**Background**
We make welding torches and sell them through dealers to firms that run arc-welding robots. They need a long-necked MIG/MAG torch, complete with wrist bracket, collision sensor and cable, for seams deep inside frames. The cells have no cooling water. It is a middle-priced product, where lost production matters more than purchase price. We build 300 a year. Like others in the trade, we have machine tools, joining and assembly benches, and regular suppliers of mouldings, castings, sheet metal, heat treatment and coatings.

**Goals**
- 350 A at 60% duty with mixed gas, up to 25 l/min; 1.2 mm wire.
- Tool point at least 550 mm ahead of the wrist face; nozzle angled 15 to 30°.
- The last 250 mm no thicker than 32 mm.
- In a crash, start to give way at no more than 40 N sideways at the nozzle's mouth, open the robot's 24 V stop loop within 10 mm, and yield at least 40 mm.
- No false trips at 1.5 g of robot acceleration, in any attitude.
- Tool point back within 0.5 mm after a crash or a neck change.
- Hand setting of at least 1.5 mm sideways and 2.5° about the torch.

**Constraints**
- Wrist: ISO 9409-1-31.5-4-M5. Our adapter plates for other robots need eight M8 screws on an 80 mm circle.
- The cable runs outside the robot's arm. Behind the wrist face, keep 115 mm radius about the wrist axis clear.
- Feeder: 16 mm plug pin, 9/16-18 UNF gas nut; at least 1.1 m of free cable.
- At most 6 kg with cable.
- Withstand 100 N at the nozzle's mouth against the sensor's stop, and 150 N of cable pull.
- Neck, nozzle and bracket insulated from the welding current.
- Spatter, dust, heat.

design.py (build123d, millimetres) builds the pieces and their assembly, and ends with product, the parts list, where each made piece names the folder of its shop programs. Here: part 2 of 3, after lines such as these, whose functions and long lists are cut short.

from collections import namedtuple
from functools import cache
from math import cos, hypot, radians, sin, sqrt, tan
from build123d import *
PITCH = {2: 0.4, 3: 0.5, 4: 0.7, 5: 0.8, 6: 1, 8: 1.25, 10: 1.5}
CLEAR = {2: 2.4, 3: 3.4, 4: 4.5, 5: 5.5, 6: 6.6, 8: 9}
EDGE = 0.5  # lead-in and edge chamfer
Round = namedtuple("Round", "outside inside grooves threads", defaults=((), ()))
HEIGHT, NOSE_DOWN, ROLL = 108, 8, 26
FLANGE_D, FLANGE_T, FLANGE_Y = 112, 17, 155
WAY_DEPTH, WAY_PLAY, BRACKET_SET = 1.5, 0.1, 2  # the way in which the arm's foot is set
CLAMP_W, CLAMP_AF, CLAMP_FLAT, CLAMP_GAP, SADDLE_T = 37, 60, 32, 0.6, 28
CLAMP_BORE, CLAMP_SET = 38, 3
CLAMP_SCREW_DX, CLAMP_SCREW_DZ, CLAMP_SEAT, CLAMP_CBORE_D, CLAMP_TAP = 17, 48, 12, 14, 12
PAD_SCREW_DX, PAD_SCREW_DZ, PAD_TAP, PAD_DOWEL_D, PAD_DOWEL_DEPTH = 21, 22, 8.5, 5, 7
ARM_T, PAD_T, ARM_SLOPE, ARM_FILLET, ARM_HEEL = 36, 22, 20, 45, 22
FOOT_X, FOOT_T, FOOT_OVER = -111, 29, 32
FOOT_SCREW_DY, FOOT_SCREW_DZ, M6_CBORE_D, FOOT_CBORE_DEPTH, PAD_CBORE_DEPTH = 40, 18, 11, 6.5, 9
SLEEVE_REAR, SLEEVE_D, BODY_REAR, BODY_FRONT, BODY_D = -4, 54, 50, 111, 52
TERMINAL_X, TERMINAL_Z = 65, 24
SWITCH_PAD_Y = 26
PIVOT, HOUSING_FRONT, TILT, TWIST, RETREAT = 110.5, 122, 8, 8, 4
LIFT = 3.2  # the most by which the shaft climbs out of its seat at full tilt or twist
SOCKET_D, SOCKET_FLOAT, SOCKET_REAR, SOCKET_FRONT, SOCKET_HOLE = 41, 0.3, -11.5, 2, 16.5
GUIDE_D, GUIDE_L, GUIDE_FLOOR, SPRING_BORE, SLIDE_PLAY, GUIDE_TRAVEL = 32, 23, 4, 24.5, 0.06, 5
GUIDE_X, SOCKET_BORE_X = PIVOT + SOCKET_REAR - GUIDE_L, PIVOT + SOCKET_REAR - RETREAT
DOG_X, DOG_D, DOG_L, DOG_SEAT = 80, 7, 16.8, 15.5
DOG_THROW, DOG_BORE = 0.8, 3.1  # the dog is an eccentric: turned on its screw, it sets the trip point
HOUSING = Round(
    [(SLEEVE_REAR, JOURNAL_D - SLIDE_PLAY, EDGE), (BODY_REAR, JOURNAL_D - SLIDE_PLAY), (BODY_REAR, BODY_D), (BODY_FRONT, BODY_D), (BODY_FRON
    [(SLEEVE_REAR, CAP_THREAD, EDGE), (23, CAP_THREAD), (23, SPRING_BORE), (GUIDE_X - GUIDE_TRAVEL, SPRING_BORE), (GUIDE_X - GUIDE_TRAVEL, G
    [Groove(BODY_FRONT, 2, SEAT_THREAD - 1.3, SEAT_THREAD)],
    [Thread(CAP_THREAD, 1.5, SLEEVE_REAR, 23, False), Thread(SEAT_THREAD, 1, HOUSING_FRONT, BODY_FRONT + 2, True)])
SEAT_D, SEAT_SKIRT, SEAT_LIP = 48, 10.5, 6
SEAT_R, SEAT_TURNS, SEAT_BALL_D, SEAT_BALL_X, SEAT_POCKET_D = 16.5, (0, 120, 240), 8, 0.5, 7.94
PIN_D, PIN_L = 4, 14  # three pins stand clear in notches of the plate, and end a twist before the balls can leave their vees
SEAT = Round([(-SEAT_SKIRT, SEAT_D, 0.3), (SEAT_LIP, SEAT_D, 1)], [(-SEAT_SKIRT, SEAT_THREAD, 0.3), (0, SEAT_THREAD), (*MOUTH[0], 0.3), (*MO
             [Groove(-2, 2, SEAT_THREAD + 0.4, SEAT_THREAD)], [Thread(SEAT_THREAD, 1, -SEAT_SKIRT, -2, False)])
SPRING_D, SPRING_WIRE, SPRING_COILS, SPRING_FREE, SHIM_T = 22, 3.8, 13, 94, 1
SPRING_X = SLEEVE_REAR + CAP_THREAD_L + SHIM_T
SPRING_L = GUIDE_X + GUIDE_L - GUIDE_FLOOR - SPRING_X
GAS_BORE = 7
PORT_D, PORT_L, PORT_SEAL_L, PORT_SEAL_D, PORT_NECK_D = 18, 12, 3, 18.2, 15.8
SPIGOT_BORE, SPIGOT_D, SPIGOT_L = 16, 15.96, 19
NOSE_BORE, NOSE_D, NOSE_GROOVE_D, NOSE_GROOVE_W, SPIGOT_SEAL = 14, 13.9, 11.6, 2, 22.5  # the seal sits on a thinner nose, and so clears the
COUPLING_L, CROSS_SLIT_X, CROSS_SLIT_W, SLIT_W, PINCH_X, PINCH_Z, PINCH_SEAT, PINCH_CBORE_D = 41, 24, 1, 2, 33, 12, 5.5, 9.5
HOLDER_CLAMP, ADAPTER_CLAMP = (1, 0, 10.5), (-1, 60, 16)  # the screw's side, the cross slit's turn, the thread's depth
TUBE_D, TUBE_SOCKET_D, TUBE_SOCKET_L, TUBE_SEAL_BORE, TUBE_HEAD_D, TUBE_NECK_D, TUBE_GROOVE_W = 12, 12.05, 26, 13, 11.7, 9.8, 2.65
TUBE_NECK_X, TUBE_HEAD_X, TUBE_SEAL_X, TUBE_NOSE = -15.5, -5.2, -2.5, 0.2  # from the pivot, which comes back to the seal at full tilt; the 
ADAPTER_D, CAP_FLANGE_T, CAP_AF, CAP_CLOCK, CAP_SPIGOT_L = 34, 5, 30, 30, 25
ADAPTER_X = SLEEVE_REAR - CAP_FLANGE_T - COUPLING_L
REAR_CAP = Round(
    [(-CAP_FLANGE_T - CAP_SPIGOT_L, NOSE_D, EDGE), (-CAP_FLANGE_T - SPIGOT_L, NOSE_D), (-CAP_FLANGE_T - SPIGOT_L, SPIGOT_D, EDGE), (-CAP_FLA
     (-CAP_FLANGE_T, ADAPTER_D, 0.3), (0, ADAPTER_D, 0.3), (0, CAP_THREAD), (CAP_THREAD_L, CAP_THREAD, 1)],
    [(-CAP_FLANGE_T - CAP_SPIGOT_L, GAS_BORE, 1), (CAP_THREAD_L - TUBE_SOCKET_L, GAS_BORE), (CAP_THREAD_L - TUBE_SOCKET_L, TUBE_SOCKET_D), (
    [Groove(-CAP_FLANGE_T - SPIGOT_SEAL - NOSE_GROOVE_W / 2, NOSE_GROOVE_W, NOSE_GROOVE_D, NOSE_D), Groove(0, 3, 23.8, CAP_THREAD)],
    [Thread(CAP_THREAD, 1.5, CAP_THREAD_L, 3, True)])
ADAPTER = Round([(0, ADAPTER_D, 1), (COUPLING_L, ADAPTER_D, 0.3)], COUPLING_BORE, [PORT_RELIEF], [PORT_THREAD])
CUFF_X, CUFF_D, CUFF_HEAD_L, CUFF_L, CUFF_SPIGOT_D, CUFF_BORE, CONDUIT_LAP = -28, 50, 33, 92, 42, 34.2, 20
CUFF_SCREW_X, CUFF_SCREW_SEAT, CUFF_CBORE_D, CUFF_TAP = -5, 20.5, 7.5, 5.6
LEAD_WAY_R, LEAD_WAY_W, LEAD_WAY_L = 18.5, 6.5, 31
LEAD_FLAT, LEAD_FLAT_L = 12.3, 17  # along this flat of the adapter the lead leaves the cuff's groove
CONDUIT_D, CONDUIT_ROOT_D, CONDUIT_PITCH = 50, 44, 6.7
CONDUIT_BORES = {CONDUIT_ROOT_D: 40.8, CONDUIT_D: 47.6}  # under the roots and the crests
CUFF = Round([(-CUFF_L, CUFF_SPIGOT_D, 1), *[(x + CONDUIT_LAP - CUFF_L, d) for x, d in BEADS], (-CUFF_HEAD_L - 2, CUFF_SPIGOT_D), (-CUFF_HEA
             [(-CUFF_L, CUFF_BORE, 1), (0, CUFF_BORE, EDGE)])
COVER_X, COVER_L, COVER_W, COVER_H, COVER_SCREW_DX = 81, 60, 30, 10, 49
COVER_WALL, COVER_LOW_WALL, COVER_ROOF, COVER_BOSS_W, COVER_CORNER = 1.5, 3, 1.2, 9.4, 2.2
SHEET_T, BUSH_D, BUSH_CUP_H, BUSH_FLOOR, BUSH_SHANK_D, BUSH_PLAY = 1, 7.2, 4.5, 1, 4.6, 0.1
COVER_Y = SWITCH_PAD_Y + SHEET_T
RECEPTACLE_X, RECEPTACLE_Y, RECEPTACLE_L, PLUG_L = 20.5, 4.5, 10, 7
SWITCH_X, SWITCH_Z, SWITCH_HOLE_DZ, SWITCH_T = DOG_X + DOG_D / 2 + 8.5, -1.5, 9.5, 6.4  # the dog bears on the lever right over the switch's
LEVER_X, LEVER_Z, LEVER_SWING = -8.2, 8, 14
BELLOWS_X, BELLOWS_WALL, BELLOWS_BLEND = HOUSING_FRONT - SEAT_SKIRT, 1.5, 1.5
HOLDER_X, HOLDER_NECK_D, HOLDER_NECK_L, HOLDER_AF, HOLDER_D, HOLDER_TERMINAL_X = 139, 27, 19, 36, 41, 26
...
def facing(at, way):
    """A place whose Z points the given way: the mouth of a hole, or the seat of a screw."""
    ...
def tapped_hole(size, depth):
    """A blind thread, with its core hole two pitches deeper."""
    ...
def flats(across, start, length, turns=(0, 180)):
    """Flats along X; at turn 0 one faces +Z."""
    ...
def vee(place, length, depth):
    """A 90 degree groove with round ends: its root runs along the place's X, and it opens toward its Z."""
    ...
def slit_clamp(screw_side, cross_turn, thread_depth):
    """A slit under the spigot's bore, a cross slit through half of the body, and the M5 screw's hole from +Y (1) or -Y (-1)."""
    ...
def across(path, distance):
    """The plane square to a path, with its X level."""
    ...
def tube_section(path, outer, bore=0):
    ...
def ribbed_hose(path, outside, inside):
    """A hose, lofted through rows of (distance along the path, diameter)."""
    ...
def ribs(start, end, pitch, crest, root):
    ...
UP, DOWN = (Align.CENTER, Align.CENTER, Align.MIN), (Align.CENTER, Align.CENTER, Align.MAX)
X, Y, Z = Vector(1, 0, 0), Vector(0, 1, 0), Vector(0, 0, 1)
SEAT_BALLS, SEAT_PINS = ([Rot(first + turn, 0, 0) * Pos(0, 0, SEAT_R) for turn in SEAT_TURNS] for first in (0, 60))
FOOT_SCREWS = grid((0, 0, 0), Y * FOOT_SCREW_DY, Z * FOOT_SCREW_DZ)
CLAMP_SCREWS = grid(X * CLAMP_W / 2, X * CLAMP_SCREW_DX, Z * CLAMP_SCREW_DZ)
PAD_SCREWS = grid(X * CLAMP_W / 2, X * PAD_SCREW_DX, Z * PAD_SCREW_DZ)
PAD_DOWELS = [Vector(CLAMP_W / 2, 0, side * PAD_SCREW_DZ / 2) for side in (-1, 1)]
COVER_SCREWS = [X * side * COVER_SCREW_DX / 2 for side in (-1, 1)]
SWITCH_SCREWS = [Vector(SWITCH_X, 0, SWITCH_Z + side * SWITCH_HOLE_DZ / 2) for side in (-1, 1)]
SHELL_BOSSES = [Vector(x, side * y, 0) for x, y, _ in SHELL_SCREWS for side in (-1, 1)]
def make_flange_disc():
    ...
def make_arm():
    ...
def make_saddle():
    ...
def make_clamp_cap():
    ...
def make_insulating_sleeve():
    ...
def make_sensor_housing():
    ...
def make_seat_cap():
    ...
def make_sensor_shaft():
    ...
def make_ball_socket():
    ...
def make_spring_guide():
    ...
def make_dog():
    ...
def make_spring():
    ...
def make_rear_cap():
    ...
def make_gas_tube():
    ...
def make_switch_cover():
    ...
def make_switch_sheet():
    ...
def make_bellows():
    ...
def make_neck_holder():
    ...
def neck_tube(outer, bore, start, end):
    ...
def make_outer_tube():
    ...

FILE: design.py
def make_inner_tube():
    return neck_tube(TUBE_D, GAS_BORE, INNER_TUBE_X, INNER_TUBE_END)


def make_neck_spigot():
    with BuildPart() as part:
        revolve(half_section(NECK_SPIGOT), Axis.X)
        add(vee(Plane((INDEX_X - INDEX_RUN / 2, INDEX_ROOT, 0), x_dir=X, z_dir=Y).location, INDEX_RUN, SPIGOT_BORE / 2 - INDEX_ROOT), mode=Mode.SUBTRACT)
    return part.part


def make_collar():
    with BuildPart() as part:
        revolve(half_section(COLLAR), Axis.X)
    return part.part


def make_nozzle_insulator():
    with BuildPart() as part:
        revolve(half_section(INSULATOR), Axis.X)
    return part.part


def make_seat_ring():
    with BuildPart() as part:
        revolve(half_section(RING), Axis.X)
    return part.part


def make_nozzle():
    with BuildPart() as part:
        revolve(half_section(NOZZLE), Axis.X)
        with BuildSketch(Plane.YZ.offset(RING_L)):
            with PolarLocations(NOZZLE_D / 2, KNURL_TEETH):
                RegularPolygon(KNURL_DEPTH, 4)
        extrude(amount=NOZZLE_KNURL - RING_L, mode=Mode.SUBTRACT)
    return part.part


def make_tip_holder():
    with BuildPart() as part:
        revolve(half_section(TIP_HOLDER), Axis.X)
        flats(TIP_HOLDER_AF, ORIFICE_X + ORIFICE_L, TIP_X)
        with Locations(facing((GAS_HOLE_X, 0, 0), Y), facing((GAS_HOLE_X, 0, 0), Z)):
            Hole(GAS_HOLE_D / 2)
    return part.part


def make_contact_tip():
    with BuildPart() as part:
        revolve(half_section(TIP), Axis.X)
        flats(TIP_AF, 0, TIP_FLAT_L)
    return part.part


# ---- Cable ends

def make_rear_adapter():
    with BuildPart() as part:
        revolve(half_section(ADAPTER), Axis.X)
        slit_clamp(*ADAPTER_CLAMP)
        flats(2 * LEAD_FLAT, 0, LEAD_FLAT_L, turns=(180,))
        with Locations(*[facing((CUFF_X + CUFF_SCREW_X - ADAPTER_X, side * ADAPTER_D / 2, 0), Y * side) for side in (-1, 1)]):
            tapped_hole(4, CUFF_TAP)
    return part.part


def make_cuff():
    with BuildPart() as part:
        revolve(half_section(CUFF), Axis.X)
        with Locations(*[facing((CUFF_SCREW_X, side * CUFF_D / 2, 0), Y * side) for side in (-1, 1)]):
            CounterBoreHole(CLEAR[4] / 2, CUFF_CBORE_D / 2, CUFF_D / 2 - CUFF_SCREW_SEAT, CUFF_D / 2)
        with BuildSketch(Plane.YZ):
            SlotCenterPoint((0, -LEAD_WAY_R / 2), (0, -LEAD_WAY_R), LEAD_WAY_W)
        extrude(amount=-LEAD_WAY_L, mode=Mode.SUBTRACT)
    return part.part


def make_cable_connector():
    with BuildPart() as part:
        revolve(half_section(CONNECTOR), Axis.X)
        flats(CONNECTOR_AF, -CONNECTOR_T, CONNECTOR_T)
    return part.part


def crimped(tube):
    """The tube as the die leaves it: its section keeps its area."""
    return make_washer(tube.bore, sqrt(tube.bore**2 + 4 * tube.wall * (tube.d - tube.wall)), tube.length)


def make_crimp_ring():
    return crimped(CRIMP_RING)


def make_strand_ferrule():
    return crimped(FERRULE)


def make_power_plug():
    with BuildPart() as part:
        revolve(half_section(POWER_PLUG), Axis.X)
        flats(2 * PLUG_FLAT, PORT_L + 3, PLUG_BODY_L, turns=(90, 270))
        with Locations(facing((PLUG_PORT_X, -PLUG_FLAT, 0), -Y)):
            Hole(6 / 2, PLUG_FLAT)
        with Locations(facing((LINER_SCREW_X, -PLUG_PIN_D / 2, 0), -Y)):
            Hole(4 / 2, PLUG_PIN_D / 2)
        with Locations(facing((PLUG_PORT_X, 0, -PLUG_BODY_D / 2), -Z)):
            tapped_hole(4, PLUG_TAP)
    return part.part


def make_guide_adapter():
    with BuildPart() as part:
        revolve(half_section(GUIDE_ADAPTER), Axis.X)
        flats(GUIDE_ADAPTER_AF, 0, GUIDE_ADAPTER_T)
    return part.part


def make_outlet_guide():
    with BuildPart() as part:
        revolve(half_section(OUTLET), Axis.X)
    return part.part


def tab_outline(play):
    """The tongue by which the rear cuff is keyed to the feeder housing."""
    with BuildSketch(Plane.XY.offset(CUFF_D / 2 + 1)) as sketch:
        side = [(REAR_CUFF_L + x, width / 2) for x, width in TAB_WIDTHS]
        Polygon(*[(x, -y) for x, y in side], *reversed(side), align=None)
        fillet(sketch.vertices().group_by(Axis.X)[1], TAB_BLEND)
        fillet(sketch.vertices().group_by(Axis.X)[-1], TAB_TIP)
        if play:
            offset(amount=play, kind=Kind.INTERSECTION)
    return sketch.sketch


def pin_with_seat(x, y, seat):
    """The room of a screw from below: a tapered counterbore down to its seat."""
    with BuildPart() as part:
        with Locations((x, y, -seat)):
            Cone(CUFF_CBORE_D / 2 + CUFF_D * tan(radians(DRAFT)), CUFF_CBORE_D / 2, CUFF_D, align=DOWN)
    return part.part


def lap_screw_room():
    with BuildPart() as part:
        with Locations(facing((LAP_SCREW_X, 0, (LAP_CSK_D - CLEAR[3]) / 2 - LAP_SCREW_TOP), -Z)):
            Cone(CLEAR[3] / 2, CLEAR[3] / 2 + WALL, WALL, align=UP)
            Cylinder(CLEAR[3] / 2, WALL, align=DOWN)
    return part.part


def make_rear_cuff():
    with BuildPart() as part:
        revolve(half_section(TAB), Axis.X)
        extrude(tab_outline(0), -CUFF_D / 2, mode=Mode.INTERSECT)
        revolve(half_section(REAR_CUFF), Axis.X)
        add(lap_screw_room(), mode=Mode.SUBTRACT)
    return part.part


def shell_envelope():
    with BuildPart() as part:
        revolve(half_section(SHELL._replace(inside=[])), Axis.X)
    return part.part


def under_skin(depth):
    """The feeder housing's room, out to the given depth under its surface."""
    stations = [(REAR_CUFF_L - SHELL_LAP + 1, SHELL_SPIGOT_D), (REAR_CUFF_L + 1, SHELL_SPIGOT_D), (REAR_CUFF_L + 2, SHELL_D), (SHELL_TAPER, SHELL_D), (SHELL_WAIST, SHELL_END_D), (SHELL_END - 1.5, SHELL_END_D)]
    with BuildPart() as part:
        revolve(half_section(Round([(x, d - 2 * depth) for x, d in stations], [])), Axis.X)
    return part.part

def feeder_shell(side, boss):
    """The upper (1) or lower (-1) half of the feeder housing, with a rib round the power plug, four bosses and the lead stop's pocket."""
    with BuildPart() as part:
        for x, y, heading in SHELL_SCREWS:
            with BuildSketch():
                with Locations(*[Pos(x, hand * y) * Rot(0, 0, hand * heading) for hand in (1, -1)]):
                    SlotCenterPoint((6, 0), (0, 0), boss)
            extrude(amount=SHELL_D / 2, dir=Z * side, taper=-DRAFT)
        for grow, taper, mode in ((MOULD_PLAY + POCKET_WALL, -DRAFT, Mode.ADD), (MOULD_PLAY, DRAFT, Mode.SUBTRACT)):
            with BuildSketch():
                with Locations((LEAD_STOP_X, LEAD_STOP_D / 2 + grow - LEAD_IN_SHELL)):
                    Rectangle(LEAD_STOP_L + 2 * grow, SHELL_D / 2, align=(Align.CENTER, Align.MAX))
            extrude(amount=SHELL_D / 2, dir=Z * side, taper=taper, mode=mode)
        add(under_skin(WALL / 2), mode=Mode.INTERSECT)
        with Locations(facing((LEAD_STOP_X, -LEAD_IN_SHELL, 0), X)):
            Hole((LEAD_D + MOULD_PLAY) / 2, LEAD_STOP_L + POCKET_WALL)
        revolve(half_section(SHELL), Axis(Vector(), X * side), 180)
        with Locations(facing((POWER_PLUG_X + PLUG_PORT_X, 0, 0), -Y)):
            Cylinder(SHELL_PORT_D / 2, SHELL_D, align=UP, mode=Mode.SUBTRACT)
        with Locations(LEAD_EXIT * facing((0, 0, 0), X)):
            Hole(LEAD_D / 2 + MOULD_PLAY, WALL + 1)
    return part.part


def make_upper_shell():
    with BuildPart() as insert_holes:
        with Locations(*SHELL_BOSSES):
            Cone(5.04 / 2, 4.64 / 2, 20, align=UP)
        add(under_skin(0.7 * WALL), mode=Mode.INTERSECT)
    with BuildPart() as part:
        add(feeder_shell(1, 9))
        extrude(tab_outline(MOULD_PLAY), -14, taper=-3 * DRAFT, mode=Mode.SUBTRACT)
        add(insert_holes.part, mode=Mode.SUBTRACT)
    return part.part


def shell_counterbores():
    return [pin_with_seat(at.X, at.Y, SHELL_SEAT) for at in SHELL_BOSSES] + [pin_with_seat(POWER_PLUG_X + PLUG_PORT_X, 0, PLUG_SCREW_SEAT)]


def make_lower_shell():
    posts = ((LAP_SCREW_X, LAP_INSERT_Z - INSERT_L, 4, 4), (POWER_PLUG_X + PLUG_PORT_X, PLUG_BODY_D / 2, 5.5, CLEAR[4]))
    with BuildPart() as part:
        for x, top, radius, _ in posts:
            with Locations((x, 0, -top)):
                Cone(radius + 0.4, radius, 15, align=DOWN)
        add(under_skin(WALL / 2), mode=Mode.INTERSECT)
        add(feeder_shell(-1, 10.6))
        add(shell_counterbores(), mode=Mode.SUBTRACT)
        with Locations(*SHELL_BOSSES):
            Hole(CLEAR[4] / 2)
        for x, _, _, hole in posts:
            with Locations((x, 0, 0)):
                Hole(hole / 2)
    return part.part



@cache
def conduit_arcs():
    """The loop between the two cuffs, as pairs of tangent arcs."""
    ends = (TORCH * Pos(CUFF_X - CUFF_L - 2, 0, 0), FEEDER * Pos(-CONDUIT_LAP - 2, 0, 0))
    loop = Edge.make_spline([ends[0].position, *map(Vector, CONDUIT_WAY), ends[1].position], [-ends[0].x_axis.direction, ends[1].x_axis.direction], scale=False)
    stations = [(loop @ (k / 14), loop % (k / 14)) for k in range(15)]
    arcs = []
    for (start, leaves), (end, arrives) in zip(stations, stations[1:]):
        chord = end - start
        along = chord.dot(leaves + arrives)
        reach = chord.dot(chord) / (along + sqrt(along**2 + 2 * (1 - leaves.dot(arrives)) * chord.dot(chord)))
        first = Edge.make_tangent_arc(start, leaves, (start + end + (leaves - arrives) * reach) / 2)
        arcs += [first, Edge.make_tangent_arc(first @ 1, first % 1, end)]
    return arcs


def cable_path(front, rear):
    """The cable's centre line, from a station of the torch to one of the feeder end."""
    arcs = conduit_arcs()
    return Wire([Edge.make_line((TORCH * Pos(front, 0, 0)).position, arcs[0] @ 0), *arcs, Edge.make_line(arcs[-1] @ 1, (FEEDER * Pos(rear, 0, 0)).position)])


def make_conduit():
    path = cable_path(CUFF_X - CUFF_L + CONDUIT_LAP, 0)
    rows = [(0, CONDUIT_ROOT_D), *ribs(0, path.length, CONDUIT_PITCH, CONDUIT_D, CONDUIT_ROOT_D)[1:-1], (path.length, CONDUIT_ROOT_D)]
    with BuildPart() as part:
        add(ribbed_hose(path, rows, [(distance, CONDUIT_BORES[d]) for distance, d in rows]), clean=False)
    return part.part


def make_power_cable():
    path = cable_path(ADAPTER_X - CONNECTOR_T, POWER_PLUG_X - CONNECTOR_T)
    with BuildPart() as part:
        sweep(tube_section(path, CABLE_D, CABLE_BORE), path)
        with Locations(across(path, 0), across(path, path.length)):
            Hole(CONE_D / 2, CONE_L)
        with BuildSketch(across(path, 0), across(path, path.length)):  # both ends are stripped to the strands
            Circle(CABLE_D)
            Circle(FERRULE.bore / 2, mode=Mode.SUBTRACT)
        extrude(amount=CONE_L, both=True, mode=Mode.SUBTRACT)
    return part.part


def make_main_liner():
    path = cable_path(PIVOT - 1, POWER_PLUG_X + LINER_HEAD_X + LINER_HEAD_L)
    with BuildPart() as part:
        sweep(tube_section(path, LINER_D, LINER_BORE), path)
        for d, length in ((LINER_HEAD_D - 0.1, LINER_HEAD_L), (LINER_GRIP_D, LINER_GRIP_L)):
            with BuildSketch(across(path, path.length)):
                Circle(d / 2)
                Circle(LINER_D / 2 - 0.5, mode=Mode.SUBTRACT)
            extrude(amount=-length)
    return part.part


def make_neck_liner():
    start = PIVOT + SEAL_BORE_END - NECK_X
    with BuildPart() as part:
        add(neck_tube(LINER_D, LINER_BORE, start + 8, TIP_X - TIP_THREAD_L))
        revolve(half_section(Round([(start, 6.5), (start + 8, 6.5, EDGE)], [(start, 5.5), (start + 4, LINER_BORE), (start + 8, LINER_BORE)])), Axis.X)
        with BuildSketch(Plane.YZ.offset(NECK_SPIGOT_REAR + 0.1)):
            Circle(LINER_COLLAR_D / 2)
            Rectangle(LINER_COLLAR_AF, LINER_COLLAR_D + 1, mode=Mode.INTERSECT)
            Circle(LINER_D / 2 - 0.5, mode=Mode.SUBTRACT)
        extrude(amount=LINER_COLLAR_T)
    return part.part


def make_neck_sleeve():
    return neck_tube(LINING_D, LINING_BORE, ROOT_END, OUTER_TUBE_END)


def make_wire():
    with BuildPart() as part:
        Cylinder(WIRE_D / 2, NOZZLE_END, align=DOWN)
    return part.part


def barrel(bend):
    """Where a lug's barrel begins, with Z along it."""
    return Pos(0, -LUG_BARREL_AT, 0) * Rot(90 + bend, 0, 0) * Pos(0, LUG_BARREL_D / 2, 0)


def make_lug(stud, bend):
    with BuildPart() as part:
        with BuildSketch():
            Circle(stud)
            Rectangle(LUG_BARREL_D - 2, LUG_BARREL_AT + 1, align=(Align.CENTER, Align.MAX))
            Circle(stud / 2 + 0.25, mode=Mode.SUBTRACT)
        extrude(amount=LUG_T)
        with Locations(barrel(bend)):
            Cylinder(LUG_BARREL_D / 2, LUG_BARREL_L, align=UP)
            with Locations((0, 0, 2)):
                Cylinder(BRAID_D / 2, LUG_BARREL_L, align=UP, mode=Mode.SUBTRACT)
    return part.part


def jumper_path():
    """From the barrel of the rear lug, which stands at the origin, to that of the front one."""
    lugs = (barrel(REAR_LUG_BEND), Pos(HOLDER_X + HOLDER_TERMINAL_X - TERMINAL_X, 0, HOLDER_AF / 2 - TERMINAL_Z) * barrel(0))
    ends, corners = ([(lug * Pos(0, 0, reach)).position for lug in lugs] for reach in (2, LUG_BARREL_L + JUMPER_BEND + 0.5))
    run = (corners[1] - corners[0]).normalized() * JUMPER_BEND
    with BuildLine() as path:
        for lug, end, corner, way in zip(lugs, ends, corners, (run, -run)):
            stub = Line(end, corner - lug.z_axis.direction * JUMPER_BEND)
            add(Edge.make_tangent_arc(stub @ 1, stub % 1, corner + way))
        Line(corners[0] + run, corners[1] - run)
    wire = path.wire()
    return wire if (wire @ 0).X < 1 else Wire([edge.reversed() for edge in reversed(wire.order_edges())])


def make_jumper_sleeve():
    path = jumper_path()
    end = [(0, 15), (2, 16), (4, 17), (6, JUMPER_ROOT_D)]
    elbow = [(distance, JUMPER_ROOT_D) for distance in range(8, 20, 2)]
    rows = [*end, *elbow, *ribs(19, path.length - 14, JUMPER_PITCH, JUMPER_D, JUMPER_ROOT_D), *[(path.length - distance, d) for distance, d in reversed(end + elbow[:3])]]
    with BuildPart() as part:
        add(ribbed_hose(path, rows, [(distance, LUG_BARREL_D - 0.4) for distance, _ in rows]), clean=False)
    return part.part


# ---- Bought: units and standard parts

def make_worm_clamp(bore):
    worm = -(bore / 2 + BAND_T + 3.2)
    with BuildPart() as part:
        with BuildSketch(Plane.YZ):
            Circle(bore / 2 + BAND_T)
            with Locations((-bore / 2, 0)):
                Rectangle(6, 11)
            Circle(bore / 2, mode=Mode.SUBTRACT)
        extrude(amount=BAND_W / 2, both=True)
        with Locations(Rot(30, 0, 0) * Pos(0, 0, bore / 2 + BAND_T)):
            Box(5, 6, 1.2)
        with Locations((0, worm, 0)):
            Cylinder(3.7, 11)
            Cylinder(2, 17)
        with BuildSketch(Plane.XY.offset(7.5)):
            with Locations((0, worm)):
                RegularPolygon(3.5, 6, major_radius=False)
        extrude(amount=4)
    return part.part


def make_cable_tie():
    with BuildPart() as part:
        with BuildSketch(Plane.YZ):
            for grow, mode in ((TIE_T, Mode.ADD), (0, Mode.SUBTRACT)):
                reach, big, small = hypot(*TIE_LEAD), SLEEVE_D / 2 + grow, LEAD_D / 2 + grow
                along = Vector(*TIE_LEAD) / reach
                lean = (big - small) / reach
                ways = [along * lean + along.cross(Z) * side * sqrt(1 - lean**2) for side in (1, -1)]
                with BuildLine():
                    ThreePointArc(ways[0] * big, -along * big, ways[1] * big)
                    ThreePointArc(along * reach + ways[0] * small, along * (reach + small), along * reach + ways[1] * small)
                    for way in ways:
                        Line(way * big, along * reach + way * small)
                make_face(mode=mode)
        extrude(amount=TIE_W / 2, both=True)
        with Locations(facing((0, -SLEEVE_D / 2 - TIE_T / 2, -3), -Y)):
            Box(7, 7, 6, align=UP)
            with Locations((0, 0, 2)):
                Box(4.8, 4.8, 6, align=UP, mode=Mode.SUBTRACT)
    return part.part


def make_switch():
    """Subminiature switch, 19.8 x 10.2 x 6.4, from between its holes; its lever is on the -X side."""
    with BuildPart() as part:
        with BuildSketch(Plane.XZ):
            with Locations((-2.2, 0)):
                Rectangle(10.2, 19.8)
            with Locations((LEVER_X, LEVER_Z)):
                Rectangle(2.4, 3)
                Circle(0.55, mode=Mode.SUBTRACT)
            with GridLocations(0, SWITCH_HOLE_DZ, 1, 2):
                Circle(2.35 / 2, mode=Mode.SUBTRACT)
        extrude(amount=SWITCH_T)
        with Locations((LEVER_X - 0.6, -SWITCH_T / 2, LEVER_Z)):
            Box(3, 3.8, 4, mode=Mode.SUBTRACT)
        with Locations(*[(4.5, -SWITCH_T / 2, z) for z in (8.1, -0.7, -8)]):
            Box(3.4, 2, 0.5)
    return part.part


def make_switch_lever():
    with BuildPart() as part:
        Cylinder(0.5, SWITCH_T, rotation=(90, 0, 0))
        Box(0.3, 3.6, 14.5, align=(Align.MAX, Align.CENTER, Align.MAX))
    return part.part


def make_sensor_socket():
    with BuildPart() as part:
        Cylinder(6.5 / 2, RECEPTACLE_L, align=UP)
        Cylinder(5 / 2, COVER_LOW_WALL + 0.5, align=DOWN)
        with Locations((0, 0, RECEPTACLE_L)):
            Hole(5 / 2, 5)
    return part.part


def make_sensor_plug():
    with BuildPart() as part:
        Cylinder(7 / 2, PLUG_L, align=UP)
        fillet(part.edges().filter_by(GeomType.CIRCLE), 1)
        Cylinder(5 / 2, 4, align=DOWN)
        with Locations(facing((0, 0, PLUG_L / 2), -X)):
            Cylinder(2.4, 7, align=UP)
    return part.part


def make_lead_plug():
    with BuildPart() as part:
        revolve(half_section(Round([(0, 7), (8, 11), (24, 11), (24, LEAD_PLUG_D, EDGE), (33, LEAD_PLUG_D, EDGE), (33, 9), (38, 9)], [])), Axis.X)
        with Locations(*[facing((38, side * 2, 0), X) for side in (-1, 1)]):
            Hole(0.6, 6)
    return part.part


def make_hose_tail():
    with BuildPart() as part:
        revolve(half_section(Round([(0, 10, EDGE), (11, 10), (11, 8), (15, 8), (15, 12), (17, 12), (21, 7)], [(0, 3), (21, 3)])), Axis.X)
    return part.part


def make_gas_nut():
    with BuildPart() as part:
        with BuildSketch(Plane.YZ.offset(12)):
            RegularPolygon(GAS_NUT_AF / 2, 6, major_radius=False)
        extrude(amount=16)
        with Locations(facing((28, 0, 0), X)):
            CounterBoreHole(8.2 / 2, 14.3 / 2, 13)  # 9/16-18 UNF, for the feeder's gas outlet
    return part.part


def make_hose_barb():
    with BuildPart() as part:
        with BuildSketch():
            RegularPolygon(4, 6, major_radius=False)
        extrude(amount=4)
        Cylinder(6 / 2, 7, align=DOWN)
        Cylinder(BARB_D / 2, 16, align=UP)
        Hole(3 / 2)
    return part.part


def make_hose_ferrule():
    with BuildPart() as part:
        Cylinder((HOSE_D + 0.6) / 2, 10, align=UP)
        with Locations((0, 0, 10)):
            CounterBoreHole(BARB_D / 2, (HOSE_D - 0.4) / 2, 9)
    return part.part


def make_gas_orifice():
    bore = TUBE_D + 0.2
    with BuildPart() as part:
        revolve(half_section(Round([(0, 19.7), (2, 19.7), (2, 15.6), (ORIFICE_L, 15.6)], [(0, bore), (1.5, bore), (1.5, 13.6), (5.5, 13.6), (5.5, bore), (ORIFICE_L, bore)])), Axis.X)
        with Locations(*[Rot(turn, 0, 0) * Pos(3.8, 0, 0) for turn in range(0, 180, 45)]):
            Hole(1)
    return part.part


def make_washer(bore, outer, thick):
    with BuildPart() as part:
        Cylinder(outer / 2, thick, align=UP)
        Hole(bore / 2)
    return part.part


def make_screw_bush():
    with BuildPart() as part:
        Cylinder(BUSH_D / 2, BUSH_CUP_H, align=DOWN)
        Cylinder(BUSH_SHANK_D / 2, COVER_H - 0.2, align=DOWN)
        CounterBoreHole(3.2 / 2, 5.7 / 2, BUSH_CUP_H - BUSH_FLOOR)
    return part.part


def make_seat_ball():
    with BuildPart() as part:
        Sphere(SEAT_BALL_D / 2)
    return part.part


def make_index_screw():
    """M4 x 10, from the apex of its 90 degree point."""
    with BuildPart() as part:
        with Locations((0, 0, 0.4)):
            Cylinder(4 / 2, 10, align=UP)
        chamfer(part.edges().sort_by(Axis.Z)[0], 1.6)
        with BuildSketch(part.faces().sort_by(Axis.Z)[-1]):
            RegularPolygon(2 / 2, 6, major_radius=False)
        extrude(amount=-2.5, mode=Mode.SUBTRACT)
    return part.part


def make_insert(size):
    with BuildPart() as part:
        Cylinder((size + 1) / 2, INSERT_L, align=DOWN)
        Hole(size / 2)
    return part.part


def make_o_ring(bore, cord):
    with BuildPart() as part:
        Torus((bore + cord) / 2, cord / 2)
    return part.part


def make_dowel(d, length):
    with BuildPart() as part:
        Cylinder(d / 2, length, align=UP)
        chamfer(part.edges().filter_by(GeomType.CIRCLE), d / 10)
    return part.part


def make_screw(kind, size, length):
    """Heads: across, high, and the hexagon key."""
    head, high, key = {"cap": {2: (3.8, 2, 1.5), 3: (5.5, 3, 2.5), 4: (7, 4, 3), 5: (8.5, 5, 4), 6: (10, 6, 5)}, "hexagon": {8: (13, 5.3, 0), 10: (16, 6.4, 0)},
                       "button": {3: (5.7, 1.65, 2)}, "countersunk": {3: (6.72, 0, 2)}, "set": {4: (4, 0, 2)}}[kind][size]
    with BuildPart() as part:
        Cylinder(size / 2, length, align=DOWN)
        chamfer(part.edges().sort_by(Axis.Z)[0], min(0.12 * size, 0.6))
        if kind == "cap":
            Cylinder(head / 2, high, align=UP)
            chamfer(part.edges().sort_by(Axis.Z)[-1], size / 10)
        if kind == "button":
            Cylinder(head / 2, high, align=UP)
            fillet(part.edges().sort_by(Axis.Z)[-1], 0.85 * high)
        if kind == "countersunk":
            Cone(size / 2, head / 2, (head - size) / 2, align=DOWN)
        if kind == "hexagon":
            with BuildSketch():
                RegularPolygon(head / 2, 6, major_radius=False)
            extrude(amount=high)
            with Locations((0, 0, high)):
                Cone(0.48 * head + 1.7 * (length + high), 0.48 * head, length + high, align=DOWN, mode=Mode.INTERSECT)
        if key:
            with BuildSketch(Plane.XY.offset(high)):
                RegularPolygon(key / 2, 6, major_radius=False)
            extrude(amount=-0.65 * key, mode=Mode.SUBTRACT)
    return part.part


def at(place, x=0, y=0, z=0):
    """A point of a frame, in the product's frame."""
    return list((place * Pos(x, y, z)).position)


def way(place, direction):
    return list((place * Pos(direction)).position - place.position)


def copies(name, count):
    return [f"{name}-{k + 1}" for k in range(count)]


def made(name, material, finish, body=None, **words):
    threads = [{"male": t.male, "d": t.d, "pitch": t.pitch, "from": [t.start, 0, 0], "to": [t.end, 0, 0]} for t in body.threads] if body else []
    return {name: {"folder": name.lower().replace(" ", "_"), "material": material, "finish": finish, **({"threads": threads} if threads else {}), **words}}


def route(points, first, last):
    """A cable's way on the torch, heading from each point's forerunner to its follower."""
    points = [Vector(*point) for point in points]
    ways = [first, *[((b - a).normalized() + (c - b).normalized()).normalized() for a, b, c in zip(points, points[1:], points[2:])], last]
    return [["torch", list(point), list(heading)] for point, heading in zip(points, ways)]


def put(names, place, direction, travel):
    return {"put": [names] if isinstance(names, str) else names, "from": way(place, direction), "travel": travel}


if __name__ == "__main__":
    ALONG = Rot(0, 90, 0)  # lays a standard part's Z along X
    WRIST = TORCH * Pos(FOOT_X + WAY_DEPTH - FLANGE_T, FLANGE_Y, 0)
    CENTRE = TORCH * Pos(PIVOT, 0, 0)
    LIP = TORCH * Pos(HOUSING_FRONT, 0, 0)
    NECK = TORCH * Pos(NECK_X, 0, 0)
    FRONT = NECK * BEND
    COVER = TORCH * Pos(COVER_X, -COVER_Y, 0)
    SWITCH = TORCH * Pos(SWITCH_X, -COVER_Y, SWITCH_Z)
    RECEPTACLE = COVER * Pos(RECEPTACLE_X, -RECEPTACLE_Y, -COVER_W / 2) * Rot(180, 0, 0)
    REAR_LUG = TORCH * Pos(TERMINAL_X, 0, TERMINAL_Z)
    FRONT_LUG = TORCH * Pos(HOLDER_X + HOLDER_TERMINAL_X, 0, HOLDER_AF / 2)
    PLUG = FEEDER * Pos(POWER_PLUG_X, 0, 0)
    PORTS = [TORCH * Pos(ADAPTER_X, 0, 0), PLUG]
    BARB = PLUG * facing((PLUG_PORT_X, -PLUG_FLAT - BARB_SEAL_T, 0), -Y)
    LEAD_END = Pos(*LEAD_WAY[-1], LEAD_PLUG_D / 2) * Rot(0, 0, LEAD_END_HEADING)
    HOSE_END = Pos(*HOSE_WAY[-1], GAS_NUT_AF / 2) * Rot(0, 0, HOSE_END_HEADING)

    foot_screw, pad_screw, clamp_screw = make_screw("cap", 6, 35), make_screw("cap", 6, 20), make_screw("cap", 6, 22)
    pinch_screw, short_screw, shell_screw = make_screw("cap", 5, 14), make_screw("cap", 4, 8), make_screw("cap", 4, 12)
    cover_screw, switch_screw, screw_bush, seat_ball = make_screw("cap", 3, 12), make_screw("cap", 2, 12), make_screw_bush(), make_seat_ball()
    dowel, pin, insert = make_dowel(PAD_DOWEL_D, 16), make_dowel(PIN_D, PIN_L), make_insert(4)
    port_seal, spigot_seal = make_o_ring(15.5, 1.5), make_o_ring(11.5, 1.5)
    connector, crimp_ring, ferrule = make_cable_connector(), make_crimp_ring(), make_strand_ferrule()

    assembly = Compound(children=[
        WRIST * make_flange_disc(),  # Flange disc-1
        TORCH * Pos(0, SADDLE_T, 0) * make_arm(),  # Arm-1
        *[TORCH * facing(p + (FOOT_X + FOOT_T - FOOT_CBORE_DEPTH, FLANGE_Y, 0), X) * foot_screw for p in FOOT_SCREWS],  # Foot screw
        TORCH * make_saddle(),  # Saddle-1
        *[TORCH * facing(p + Y * (SADDLE_T - PAD_DOWEL_DEPTH + 1.5), Y) * dowel for p in PAD_DOWELS],  # Saddle dowel
        *[TORCH * facing(p + Y * (SADDLE_T + PAD_T - PAD_CBORE_DEPTH), Y) * pad_screw for p in PAD_SCREWS],  # Saddle screw
        TORCH * make_clamp_cap(),  # Clamp cap-1
        *[TORCH * facing(p - Y * CLAMP_SEAT, -Y) * clamp_screw for p in CLAMP_SCREWS],  # Clamp screw
        TORCH * make_insulating_sleeve(),  # Insulating sleeve-1
        TORCH * make_sensor_housing(),  # Sensor housing-1
        LIP * make_seat_cap(),  # Seat cap-1
        *[LIP * place * Pos(SEAT_BALL_X, 0, 0) * seat_ball for place in SEAT_BALLS],  # Seat ball
        *[LIP * place * Pos(SEAT_LIP - PIN_L, 0, 0) * ALONG * pin for place in SEAT_PINS],  # Locating pin
        CENTRE * make_sensor_shaft(),  # Sensor shaft-1
        CENTRE * make_ball_socket(),  # Ball socket-1
        TORCH * Pos(GUIDE_X, 0, 0) * make_spring_guide(),  # Spring guide-1
        TORCH * Pos(DOG_X, -DOG_SEAT, DOG_THROW) * Rot(0, 0, -90) * make_dog(),  # Dog-1
        TORCH * facing((DOG_X, -DOG_SEAT - DOG_L, 0), -Y) * make_screw("button", 3, 20),  # Dog screw-1
        TORCH * Pos(SPRING_X, 0, 0) * ALONG * make_spring(),  # Spring-1
        TORCH * Pos(SPRING_X - SHIM_T, 0, 0) * ALONG * make_washer(15, SPRING_D, SHIM_T),  # Shim-1
        TORCH * Pos(SLEEVE_REAR, 0, 0) * Rot(90 + CAP_CLOCK, 0, 0) * make_rear_cap(),  # Rear cap-1
        CENTRE * make_gas_tube(),  # Gas tube-1
        CENTRE * Pos(TUBE_SEAL_X, 0, 0) * ALONG * make_o_ring(9.5, 2),  # Pivot seal-1
        *[TORCH * Pos(x - SPIGOT_SEAL, 0, 0) * ALONG * spigot_seal for x in (ADAPTER_X + COUPLING_L, NECK_X)],  # Spigot seal
        *[port * Pos(PORT_SEAL_L / 2, 0, 0) * ALONG * port_seal for port in (*PORTS, TORCH * Pos(HOLDER_X, 0, 0))],  # Port seal
        TORCH * Pos(COVER_X, -SWITCH_PAD_Y, 0) * Rot(90, 0, 0) * make_switch_sheet(),  # Switch sheet-1
        SWITCH * make_switch(),  # Switch-1
        SWITCH * Pos(LEVER_X, -SWITCH_T / 2, LEVER_Z) * make_switch_lever(),  # Switch lever-1
        *[TORCH * facing(p - Y * (COVER_Y + SWITCH_T), -Y) * switch_screw for p in SWITCH_SCREWS],  # Switch screw
        COVER * make_switch_cover(),  # Switch cover-1
        *[COVER * facing(p - Y * COVER_H, -Y) * screw_bush for p in COVER_SCREWS],  # Screw bush
        *[COVER * facing(p - Y * (COVER_H - BUSH_CUP_H + BUSH_FLOOR), -Y) * cover_screw for p in COVER_SCREWS],  # Cover screw
        RECEPTACLE * make_sensor_socket(),  # Sensor socket-1
        RECEPTACLE * Pos(0, 0, RECEPTACLE_L) * make_sensor_plug(),  # Sensor plug-1
        TORCH * Pos(TIE_X, 0, 0) * make_cable_tie(),  # Cable tie-1
        TORCH * Pos(BELLOWS_X, 0, 0) * make_bellows(),  # Bellows-1
        TORCH * Pos(BIG_BAND_X, 0, 0) * make_worm_clamp(SEAT_D + 2 * (BELLOWS_WALL - BAND_BITE)),  # Large hose clamp-1
        TORCH * Pos(SMALL_BAND_X, 0, 0) * Rot(SMALL_BAND_CLOCK, 0, 0) * make_worm_clamp(HOLDER_NECK_D + 2 * (BELLOWS_WALL - BAND_BITE)),  # Small hose clamp-1
        CENTRE * Pos(STEM_L, 0, 0) * ALONG * make_washer(PORT_D + 0.1, 25, CLOCK_SHIM),  # Clocking shim-1
        TORCH * Pos(HOLDER_X, 0, 0) * make_neck_holder(),  # Neck holder-1
        *[TORCH * facing((x + PINCH_X, side * PINCH_SEAT, -PINCH_Z), Y * side) * pinch_screw for x, side in ((ADAPTER_X, -1), (HOLDER_X, 1))],  # Pinch screw
        REAR_LUG * make_lug(10, REAR_LUG_BEND),  # Rear lug-1
        REAR_LUG * Pos(0, 0, LUG_T) * make_washer(10.5, 20, 2),  # Rear washer-1
        REAR_LUG * Pos(0, 0, LUG_T + 2) * make_washer(10.2, 18.1, 2.2),  # Rear lock washer-1
        REAR_LUG * Pos(0, 0, LUG_T + 2 + 2.2) * make_screw("hexagon", 10, 20),  # Rear terminal bolt-1
        FRONT_LUG * make_lug(8, 0),  # Front lug-1
        FRONT_LUG * Pos(0, 0, LUG_T) * make_washer(8.4, 16, 1.6),  # Front washer-1
        FRONT_LUG * Pos(0, 0, LUG_T + 1.6) * make_washer(8.1, 14.8, 2),  # Front lock washer-1
        FRONT_LUG * Pos(0, 0, LUG_T + 1.6 + 2) * make_screw("hexagon", 8, 16),  # Front terminal bolt-1
        REAR_LUG * make_jumper_sleeve(),  # Jumper sleeve-1
        NECK * facing((INDEX_X, INDEX_ROOT, 0), Y) * make_index_screw(),  # Index screw-1
        NECK * make_neck_spigot(),  # Neck spigot-1
        NECK * make_inner_tube(),  # Inner tube-1
        NECK * Pos(NECK_SHOULDER, 0, 0) * ALONG * make_washer(ROOT_D, LINING_D, ROOT_END - NECK_SHOULDER),  # Root sleeve-1
        NECK * make_neck_sleeve(),  # Neck sleeve-1
        NECK * make_outer_tube(),  # Outer tube-1
        NECK * make_collar(),  # Collar-1
        NECK * make_neck_liner(),  # Neck liner-1
        FRONT * make_nozzle_insulator(),  # Nozzle insulator-1
        FRONT * make_seat_ring(),  # Seat ring-1
        FRONT * Pos(INSULATOR_END, 0, 0) * ALONG * make_washer(12.2, 17, WAVE_T),  # Wave washer-1
        FRONT * make_tip_holder(),  # Tip holder-1
        FRONT * Pos(ORIFICE_X, 0, 0) * make_gas_orifice(),  # Gas orifice-1
        FRONT * Pos(TIP_X, 0, 0) * make_contact_tip(),  # Contact tip-1
        FRONT * make_nozzle(),  # Nozzle-1
        FRONT * Pos(TIP_X + TIP_BODY_L, 0, 0) * ALONG * make_wire(),  # Welding wire-1
        PORTS[0] * make_rear_adapter(),  # Rear adapter-1
        TORCH * Pos(CUFF_X, 0, 0) * make_cuff(),  # Cuff-1
        *[TORCH * facing((CUFF_X + CUFF_SCREW_X, side * CUFF_SCREW_SEAT, 0), Y * side) * short_screw for side in (-1, 1)],  # Short screw
        *[port * connector for port in PORTS],  # Cable connector
        *[port * Pos(CONNECTOR_END + (BARB_L - CRIMP_RING.length) / 2, 0, 0) * ALONG * crimp_ring for port in PORTS],  # Crimp ring
        *[port * Pos(-CONNECTOR_T - (CONE_L + FERRULE.length) / 2, 0, 0) * ALONG * ferrule for port in PORTS],  # Strand ferrule
        Pos() * make_power_cable(),  # Power cable-1
        Pos() * make_main_liner(),  # Main liner-1
        Pos() * make_conduit(),  # Conduit-1
        FEEDER * make_rear_cuff(),  # Rear cuff-1
        FEEDER * make_upper_shell(),  # Upper shell-1
        FEEDER * make_lower_shell(),  # Lower shell-1
        *[FEEDER * facing(p, -Z) * insert for p in SHELL_BOSSES],  # Insert
        FEEDER * facing((LAP_SCREW_X, 0, -LAP_INSERT_Z), -Z) * make_insert(3),  # Lap insert-1
        *[FEEDER * facing(p - Z * SHELL_SEAT, -Z) * shell_screw for p in SHELL_BOSSES],  # Shell screw
        PLUG * facing((PLUG_PORT_X, 0, -PLUG_SCREW_SEAT), -Z) * short_screw,  # Short screw-3
        FEEDER * facing((LAP_SCREW_X, 0, 0.04 - LAP_SCREW_TOP), -Z) * make_screw("countersunk", 3, 8),  # Lap screw-1
        PLUG * make_power_plug(),  # Power plug-1
        PLUG * Pos((LINER_SEAL_X + LINER_HEAD_X) / 2, 0, 0) * ALONG * make_o_ring(LINER_D, 2),  # Liner seal-1
        PLUG * facing((LINER_SCREW_X, -LINER_GRIP_D / 2 - 3, 0), -Y) * make_screw("set", 4, 3),  # Liner screw-1
        PLUG * Pos(POWER_PLUG_L, 0, 0) * make_guide_adapter(),  # Guide adapter-1
        PLUG * Pos(POWER_PLUG_L, 0, 0) * make_outlet_guide(),  # Outlet guide-1
        BARB * Pos(0, 0, -BARB_SEAL_T) * make_washer(6.2, 10, BARB_SEAL_T),  # Barb washer-1
        BARB * make_hose_barb(),  # Hose barb-1
        BARB * Pos(0, 0, 4) * make_hose_ferrule(),  # Hose ferrule-1
        FEEDER * Pos(LEAD_STOP_X - LEAD_STOP_L / 2, -LEAD_IN_SHELL, 0) * ALONG * make_washer(LEAD_D - 0.3, LEAD_STOP_D, LEAD_STOP_L),  # Lead stop-1
        HOSE_END * make_hose_tail(),  # Hose tail-1
        HOSE_END * make_gas_nut(),  # Gas nut-1
        LEAD_END * make_lead_plug(),  # Lead plug-1
    ])

    ALUMINIUM, BRASS, CASE_STEEL, FREE_STEEL = "aluminium 6061-T6", "brass C360", "case-hardening steel 16MnCr5", "free-cutting steel 11SMnPb30"
    SEAL = {"material": "rubber FKM", "finish": "black rubber"}
    MICROSWITCH = "subminiature hinge-lever microswitch SS-01GL with gold contacts, 30 V 0.1 A"
    GAS_UNION = "gas hose tail with ferrule and 9/16-18 UNF swivel nut"
    curve, braid = Wire(conduit_arcs()), jumper_path()
    lead_in_conduit = [(Location(across(curve, curve.length * k / 24)) * Rot(0, 0, ROLL - (90 + ROLL + SHELL_CLOCK) * k / 24) * Pos(0, -LEAD_IN_CONDUIT, 0)).position for k in range(25)]
    cuff_back = {"aside": {"Rear cuff-1": way(FEEDER, -X * (SHELL_LAP + TAB_L + 1))}}

    product = {
        "name": "Robot MIG/MAG welding torch with collision sensor and cable",
        "yearly": 300,
        "pieces": {
            **made("Flange disc", ALUMINIUM, "aluminium"),
            **made("Arm", ALUMINIUM, "aluminium"),
            **made("Saddle", ALUMINIUM, "aluminium"),
            **made("Clamp cap", ALUMINIUM, "aluminium"),
            **made("Insulating sleeve", "phenolic laminate", "black plastic"),
            **made("Sensor housing", ALUMINIUM, "nickel", HOUSING),
            **made("Seat cap", FREE_STEEL, "blackened steel", SEAT),
            **made("Sensor shaft", CASE_STEEL, "steel", SHAFT),
            **made("Ball socket", "phenolic laminate", "brown plastic"),
            **made("Spring guide", CASE_STEEL, "steel"),
            **made("Dog", FREE_STEEL, "blackened steel"),
            **made("Spring", "spring steel", "steel"),
            **made("Rear cap", BRASS, "brass", REAR_CAP),
            **made("Gas tube", BRASS, "brass"),
            **made("Switch sheet", "acetal (POM)", "black plastic"),
            **made("Switch cover", ALUMINIUM, "aluminium"),
            **made("Bellows", "rubber CR", "black rubber"),
            **made("Neck holder", BRASS, "brass", HOLDER),
            **made("Neck spigot", BRASS, "brass"),
            **made("Inner tube", "copper", "copper"),
            **made("Outer tube", "stainless steel 304", "stainless steel"),
            **made("Collar", "PTFE", "white plastic"),
            **made("Nozzle insulator", "PTFE", "white plastic"),
            **made("Seat ring", "copper", "copper", RING),
            **made("Tip holder", BRASS, "brass", TIP_HOLDER),
            **made("Contact tip", "copper", "copper", TIP),  # CuCrZr
            **made("Nozzle", "copper", "chrome", NOZZLE),
            **made("Rear adapter", BRASS, "brass", ADAPTER),
            **made("Cuff", "acetal (POM)", "black plastic"),
            **made("Cable connector", BRASS, "brass", CONNECTOR),
            **made("Crimp ring", "copper", "copper", set=True),
            **made("Strand ferrule", "copper", "copper", set=True),
            **made("Rear cuff", "PA6-GF30", "black plastic"),
            **made("Upper shell", "PA6-GF30", "black plastic"),
            **made("Lower shell", "PA6-GF30", "black plastic"),
            **made("Power plug", BRASS, "brass", POWER_PLUG),
            **made("Guide adapter", BRASS, "brass", GUIDE_ADAPTER),
            **made("Outlet guide", FREE_STEEL, "blackened steel"),
            "Foot screw": {"bought": "ISO4762 M6x35", "finish": "zinc steel"},
            "Saddle screw": {"bought": "ISO4762 M6x20", "finish": "zinc steel"},
            "Clamp screw": {"bought": "ISO4762 M6x22", "finish": "zinc steel"},
            "Pinch screw": {"bought": "ISO4762 M5x14", "finish": "zinc steel"},
            "Short screw": {"bought": "ISO4762 M4x8", "finish": "blackened steel"},
            "Shell screw": {"bought": "ISO4762 M4x12", "finish": "blackened steel"},
            "Switch screw": {"bought": "insulating socket cap screw M2 x 12, glass-filled polyamide", "material": "PA6-GF30", "finish": "white plastic", "grams": 0.1,
                             "threads": [{"male": True, "d": 2, "pitch": PITCH[2], "from": [0, 0, 0], "to": [0, 0, -12]}]},
            "Dog screw": {"bought": "ISO7380 M3x20"},
            "Lap screw": {"bought": "ISO10642 M3x8", "finish": "blackened steel"},
            "Cover screw": {"bought": "ISO4762 M3x12", "finish": "zinc steel"},
            "Screw bush": {"bought": "insulating cup bush for M3 socket cap screws", "material": "PA6", "finish": "black plastic", "grams": 0.15},
            "Index screw": {"bought": "cone-point set screw ISO 4027 M4 x 10", "material": "alloy steel 42CrMo4", "finish": "blackened steel", "grams": 0.7,
                            "threads": [{"male": True, "d": 4, "pitch": PITCH[4], "from": [0, 0, 10.4], "to": [0, 0, 2]}]},
            "Liner screw": {"bought": "ISO4026 M4x3"},
            "Rear terminal bolt": {"bought": "ISO4017 M10x20", "finish": "zinc steel"},
            "Front terminal bolt": {"bought": "ISO4017 M8x16", "finish": "zinc steel"},
            "Rear washer": {"bought": "ISO7089 M10"},
            "Front washer": {"bought": "ISO7089 M8"},
            "Rear lock washer": {"bought": "spring lock washer DIN 127 for M10", "material": "spring steel", "finish": "zinc steel", "grams": 2.5},
            "Front lock washer": {"bought": "spring lock washer DIN 127 for M8", "material": "spring steel", "finish": "zinc steel", "grams": 1.6},
            "Wave washer": {"bought": "single-wave washer 12.2 x 17 x 0.25, 2.5 high when free", "material": "stainless spring steel 301", "finish": "steel", "grams": 0.3},
            "Shim": {"bought": "shim ring DIN 988 15 x 22 x 1", "material": "steel DC01", "finish": "steel", "grams": 1.6},
            "Clocking shim": {"bought": "laminated peel shim 18 x 25 x 0.6, foils of 0.025", "material": "stainless steel 304", "finish": "steel", "grams": 0.6},
            "Saddle dowel": {"bought": "ISO2338 5x16"},
            "Locating pin": {"bought": "hardened dowel pin ISO 8734, 4 m6 x 14", "material": "bearing steel 100Cr6", "finish": "steel", "grams": 1.4},
            "Seat ball": {"bought": "zirconia bearing ball 8 mm, grade 10", "material": "ceramic", "finish": "white plastic", "grams": 1.6},
            "Insert": {"bought": "INSERT M4x6"},
            "Lap insert": {"bought": "INSERT M3x6"},
            "Pivot seal": {"bought": "ORING 9.5x2", **SEAL},
            "Spigot seal": {"bought": "ORING 11.5x1.5", **SEAL},
            "Port seal": {"bought": "ORING 15.5x1.5", **SEAL},
            "Liner seal": {"bought": "ORING 4.5x2", **SEAL},
            "Switch": {"bought": MICROSWITCH, "material": "PBT-GF30", "finish": "black plastic", "grams": 1.6},
            "Switch lever": {"bought": MICROSWITCH, "material": "stainless spring steel 301", "finish": "steel", "grams": 0.2},
            "Sensor socket": {"bought": "M5 panel socket, keyed, 60 V 1 A", "material": "brass C360", "finish": "nickel", "grams": 2, "threads": [
                {"male": True, "d": 5, "pitch": 0.5, "from": [0, 0, 0], "to": [0, 0, -COVER_LOW_WALL - 0.5]}, {"male": False, "d": 5, "pitch": 0.5, "from": [0, 0, RECEPTACLE_L], "to": [0, 0, RECEPTACLE_L - 5]}]},
            "Sensor plug": {"bought": "M5 angled cable plug, keyed, 60 V 1 A", "material": "brass C360", "finish": "nickel", "grams": 2, "threads": [{"male": True, "d": 5, "pitch": 0.5, "from": [0, 0, 0], "to": [0, 0, -4]}]},
            "Lead plug": {"bought": "GX12 two-pole cable plug, keyed, 125 V 5 A", "material": "zinc", "finish": "nickel", "grams": 11},
            "Cable tie": {"bought": "cable tie 4.8 x 250", "material": "PA6", "finish": "black plastic", "grams": 1.4, "flexible": True},
            "Large hose clamp": {"bought": "worm-drive hose clip DIN 3017 40-60 x 9", "material": "stainless steel 304", "finish": "stainless steel", "grams": 15},
            "Small hose clamp": {"bought": "worm-drive hose clip DIN 3017 20-32 x 9", "material": "stainless steel 304", "finish": "stainless steel", "grams": 12},
            "Rear lug": {"bought": "short cable lug 50 mm2 for M10, tinned", "material": "copper", "finish": "tin", "grams": 16},
            "Front lug": {"bought": "short cable lug 50 mm2 for M8, tinned", "material": "copper", "finish": "tin", "grams": 14},
            "Jumper sleeve": {"bought": "ribbed rubber cable sleeve 21 mm", "material": "rubber CR", "finish": "black rubber", "grams": 22, "flexible": True},
            "Neck sleeve": {"bought": "PTFE tubing 12.3 x 15", "material": "PTFE", "finish": "white plastic", "grams": 26, "flexible": True},
            "Root sleeve": {"bought": "FEP heat-shrink tubing 16 mm that shrinks at 150 C, wall 0.5 as shrunk on the spigot", "material": "FEP", "finish": "white plastic", "grams": 1.8, "flexible": True},
            "Neck liner": {"bought": "coiled steel neck liner 1.8 x 4.5 with funnel and stop collar, for wire 1.0 to 1.2", "material": "spring steel", "finish": "steel", "grams": 28, "flexible": True},
            "Main liner": {"bought": "coiled steel wire liner 1.8 x 4.5 with head and gas-tight sleeve, for wire 1.0 to 1.2", "material": "spring steel", "finish": "steel", "grams": 135, "flexible": True},
            "Gas orifice": {"bought": "ceramic gas diffuser for 350 A torches", "material": "ceramic", "finish": "white plastic", "grams": 2},
            "Welding wire": {"bought": "welding wire ER70S-6, 1.2 mm", "material": "mild steel S235", "finish": "copper", "grams": 0.6, "prop": True},
            "Power cable": {"bought": "coaxial MIG torch cable, 50 mm2 copper round a gas hose, 350 A at 60% duty", "material": "rubber CR", "finish": "black rubber", "grams": 900, "flexible": True},
            "Conduit": {"bought": "corrugated protective hose 41 x 50", "material": "TPU", "finish": "black plastic", "grams": 330, "flexible": True},
            "Hose barb": {"bought": "hose barb M6 for 4 mm hose", "material": "brass C360", "finish": "brass", "grams": 4, "threads": [{"male": True, "d": 6, "pitch": 1, "from": [0, 0, 0], "to": [0, 0, -7]}]},
            "Barb washer": {"bought": "copper sealing washer DIN 7603 A 6 x 10 x 1", "material": "copper", "finish": "copper", "grams": 0.4},
            "Hose ferrule": {"bought": "crimp ferrule for 7 mm hose", "material": "brass C260", "finish": "nickel", "grams": 0.7},
            "Lead stop": {"bought": "crimp-on strain relief ring for 4 mm cable", "material": "brass C260", "finish": "nickel", "grams": 0.3},
            "Hose tail": {"bought": GAS_UNION, "material": "brass C360", "finish": "nickel", "grams": 10},
            "Gas nut": {"bought": GAS_UNION, "material": "brass C360", "finish": "nickel", "grams": 14},
        },
        "bodies": {
            "flange": ["Flange disc-1", *copies("Foot screw", 4)],
            "bracket": ["Arm-1", "Saddle-1", "Clamp cap-1", *copies("Saddle dowel", 2), *copies("Saddle screw", 4), *copies("Clamp screw", 4)],
            "torch": ["Insulating sleeve-1", "Sensor housing-1", "Seat cap-1", *copies("Seat ball", 3), *copies("Locating pin", 3), "Spring-1", "Shim-1", "Rear cap-1", "Gas tube-1", "Pivot seal-1", "Spigot seal-1",
                      "Switch sheet-1", "Switch-1", *copies("Switch screw", 2), "Switch cover-1", *copies("Screw bush", 2), *copies("Cover screw", 2), "Sensor socket-1", "Sensor plug-1", "Cable tie-1",
                      "Bellows-1", "Large hose clamp-1", "Rear lug-1", "Rear washer-1", "Rear lock washer-1", "Rear terminal bolt-1", "Jumper sleeve-1",
                      "Rear adapter-1", "Pinch screw-1", "Cuff-1", *copies("Short screw", 3), *copies("Cable connector", 2), *copies("Port seal", 2), *copies("Crimp ring", 2), *copies("Strand ferrule", 2),
                      "Power cable-1", "Main liner-1", "Conduit-1", "Rear cuff-1", "Upper shell-1", "Lower shell-1", *copies("Insert", 4), "Lap insert-1", "Lap screw-1", *copies("Shell screw", 4),
                      "Power plug-1", "Liner seal-1", "Liner screw-1", "Guide adapter-1", "Outlet guide-1", "Barb washer-1", "Hose barb-1", "Hose ferrule-1", "Lead stop-1", "Hose tail-1", "Lead plug-1"],
            "socket": ["Ball socket-1"],
            "shaft": ["Sensor shaft-1", "Clocking shim-1", "Port seal-3", "Neck holder-1", "Pinch screw-2", "Small hose clamp-1", "Front lug-1", "Front washer-1", "Front lock washer-1", "Front terminal bolt-1"],
            "neck": ["Neck spigot-1", "Spigot seal-2", "Inner tube-1", "Root sleeve-1", "Neck sleeve-1", "Outer tube-1", "Collar-1", "Neck liner-1", "Nozzle insulator-1", "Seat ring-1", "Wave washer-1",
                     "Tip holder-1", "Gas orifice-1", "Contact tip-1", "Nozzle-1"],
            "index": ["Index screw-1"],
            "wire": ["Welding wire-1"],
            "guide": ["Spring guide-1", "Dog-1", "Dog screw-1"],
            "lever": ["Switch lever-1"],
            "nut": ["Gas nut-1"],
        },
        "joins": [  # seat cap, neck holder, dog screw and the screws of bracket and clamp also get threadlocker
            *[[name, "Arm-1", "press"] for name in copies("Saddle dowel", 2)],
            *[[name, "Seat cap-1", "press"] for name in (*copies("Seat ball", 3), *copies("Locating pin", 3))],
            ["Insulating sleeve-1", "Sensor housing-1", "clamp"],
            ["Seat ring-1", "Outer tube-1", "solder"],  # silver-brazed by torch, before any PTFE goes in
            ["Gas tube-1", "Rear cap-1", "solder"], ["Inner tube-1", "Neck spigot-1", "solder"],  # tin-silver solder, which leaves the half-hard tubes their temper
            ["Collar-1", "Outer tube-1", "press"], ["Nozzle insulator-1", "Seat ring-1", "press"], ["Outlet guide-1", "Guide adapter-1", "press"],
            ["Large hose clamp-1", "Bellows-1", "clamp"], ["Small hose clamp-1", "Bellows-1", "clamp"],
            *[[name, "Power cable-1", "crimp"] for piece in ("Crimp ring", "Strand ferrule", "Cable connector") for name in copies(piece, 2)],
            ["Conduit-1", "Cuff-1", "snap"], ["Conduit-1", "Rear cuff-1", "snap"],
            ["Rear lug-1", "Jumper sleeve-1", "press"], ["Cable tie-1", "Insulating sleeve-1", "tie"],
            ["Hose ferrule-1", "Hose barb-1", "crimp"],
        ],
        "joints": [
            {"name": "bracket setting", "type": "slide", "on": "flange", "moves": "bracket", "at": at(TORCH, FOOT_X, FLANGE_Y), "axis": way(TORCH, Y), "range": [-BRACKET_SET, BRACKET_SET], "holds_by": ["Foot screw-1", "Arm-1"]},
            {"name": "clamp setting", "type": "hinge", "on": "bracket", "moves": "torch", "at": at(TORCH, CLAMP_W / 2), "axis": way(TORCH, X), "range": [-CLAMP_SET, CLAMP_SET], "holds_by": ["Clamp cap-1", "Insulating sleeve-1"]},
            {"name": "retreat", "type": "slide", "on": "torch", "moves": "socket", "at": at(CENTRE, SOCKET_REAR / 2), "axis": way(TORCH, -X), "range": [0, RETREAT], "holds_by": ["Spring guide-1", "Ball socket-1"]},
            # As it tilts or twists, the shaft climbs on its seat balls and so pushes the socket back
            {"name": "sensor", "type": "ball", "on": "socket", "moves": "shaft", "at": at(CENTRE), "axis": way(TORCH, X), "range": {"tilt": [-TILT, TILT], "lean": [-TILT, TILT], "turn": [-TWIST, TWIST]},
             "after": {"retreat": LIFT}, "holds_by": ["Ball socket-1", "Sensor shaft-1"]},
            {"name": "index screw", "type": "screw", "on": "shaft", "moves": "index", "at": at(NECK, INDEX_X, HOLDER_AF / 3), "axis": way(TORCH, Y), "pitch": PITCH[4], "range": [0, 16 * 360], "comes_out": True},
            {"name": "neck setting", "type": "hinge", "on": "shaft", "moves": "neck", "at": at(NECK, -8), "axis": way(TORCH, X), "after": {"index screw": 720}, "holds_by": ["Neck holder-1", "Neck spigot-1"]},
            # The wire is endless, runs through both liners, and is pushed and held by the feeder's rolls; only its end is drawn
            {"name": "wire feed", "type": "slide", "on": "neck", "moves": "wire", "at": at(FRONT, TIP_X + TIP_BODY_L), "axis": way(FRONT, X), "range": [0, NOZZLE_END - 5], "comes_out": True, "holds_by": "load"},
            {"name": "spring guide", "type": "slide", "on": "torch", "moves": "guide", "at": at(TORCH, GUIDE_X + GUIDE_L / 2), "axis": way(TORCH, -X), "range": [0, GUIDE_TRAVEL]},
            {"name": "switch lever", "type": "hinge", "on": "torch", "moves": "lever", "at": at(SWITCH, LEVER_X, -SWITCH_T / 2, LEVER_Z), "axis": way(TORCH, Y), "range": [0, LEVER_SWING]},
            {"name": "gas nut", "type": "hinge", "on": "torch", "moves": "nut", "at": at(HOSE_END, 13.5), "axis": way(HOSE_END, X), "slack": True},
        ],
        "stops": [{"joint": "retreat", "at": 0, "between": ["Sensor shaft-1", "Seat ball-1"]}, {"joint": "retreat", "at": RETREAT, "between": ["Ball socket-1", "Sensor housing-1"]},
                  *[{"joint": "bracket setting", "at": end, "between": ["Arm-1", "Foot screw-1"]} for end in (-BRACKET_SET, BRACKET_SET)]],
        "followers": [{"joint": "spring guide", "between": ["Spring guide-1", "Ball socket-1"], "toward": -1}, {"joint": "switch lever", "between": ["Switch lever-1", "Dog-1"], "toward": 1}],
        "springs": [{"copy": "Spring-1", "from": ["torch", at(TORCH, SPRING_X)], "to": ["guide", at(TORCH, SPRING_X + SPRING_L)]}],
        "slings": [[name, "torch", "shaft"] for name in ("Bellows-1", "Jumper sleeve-1")],
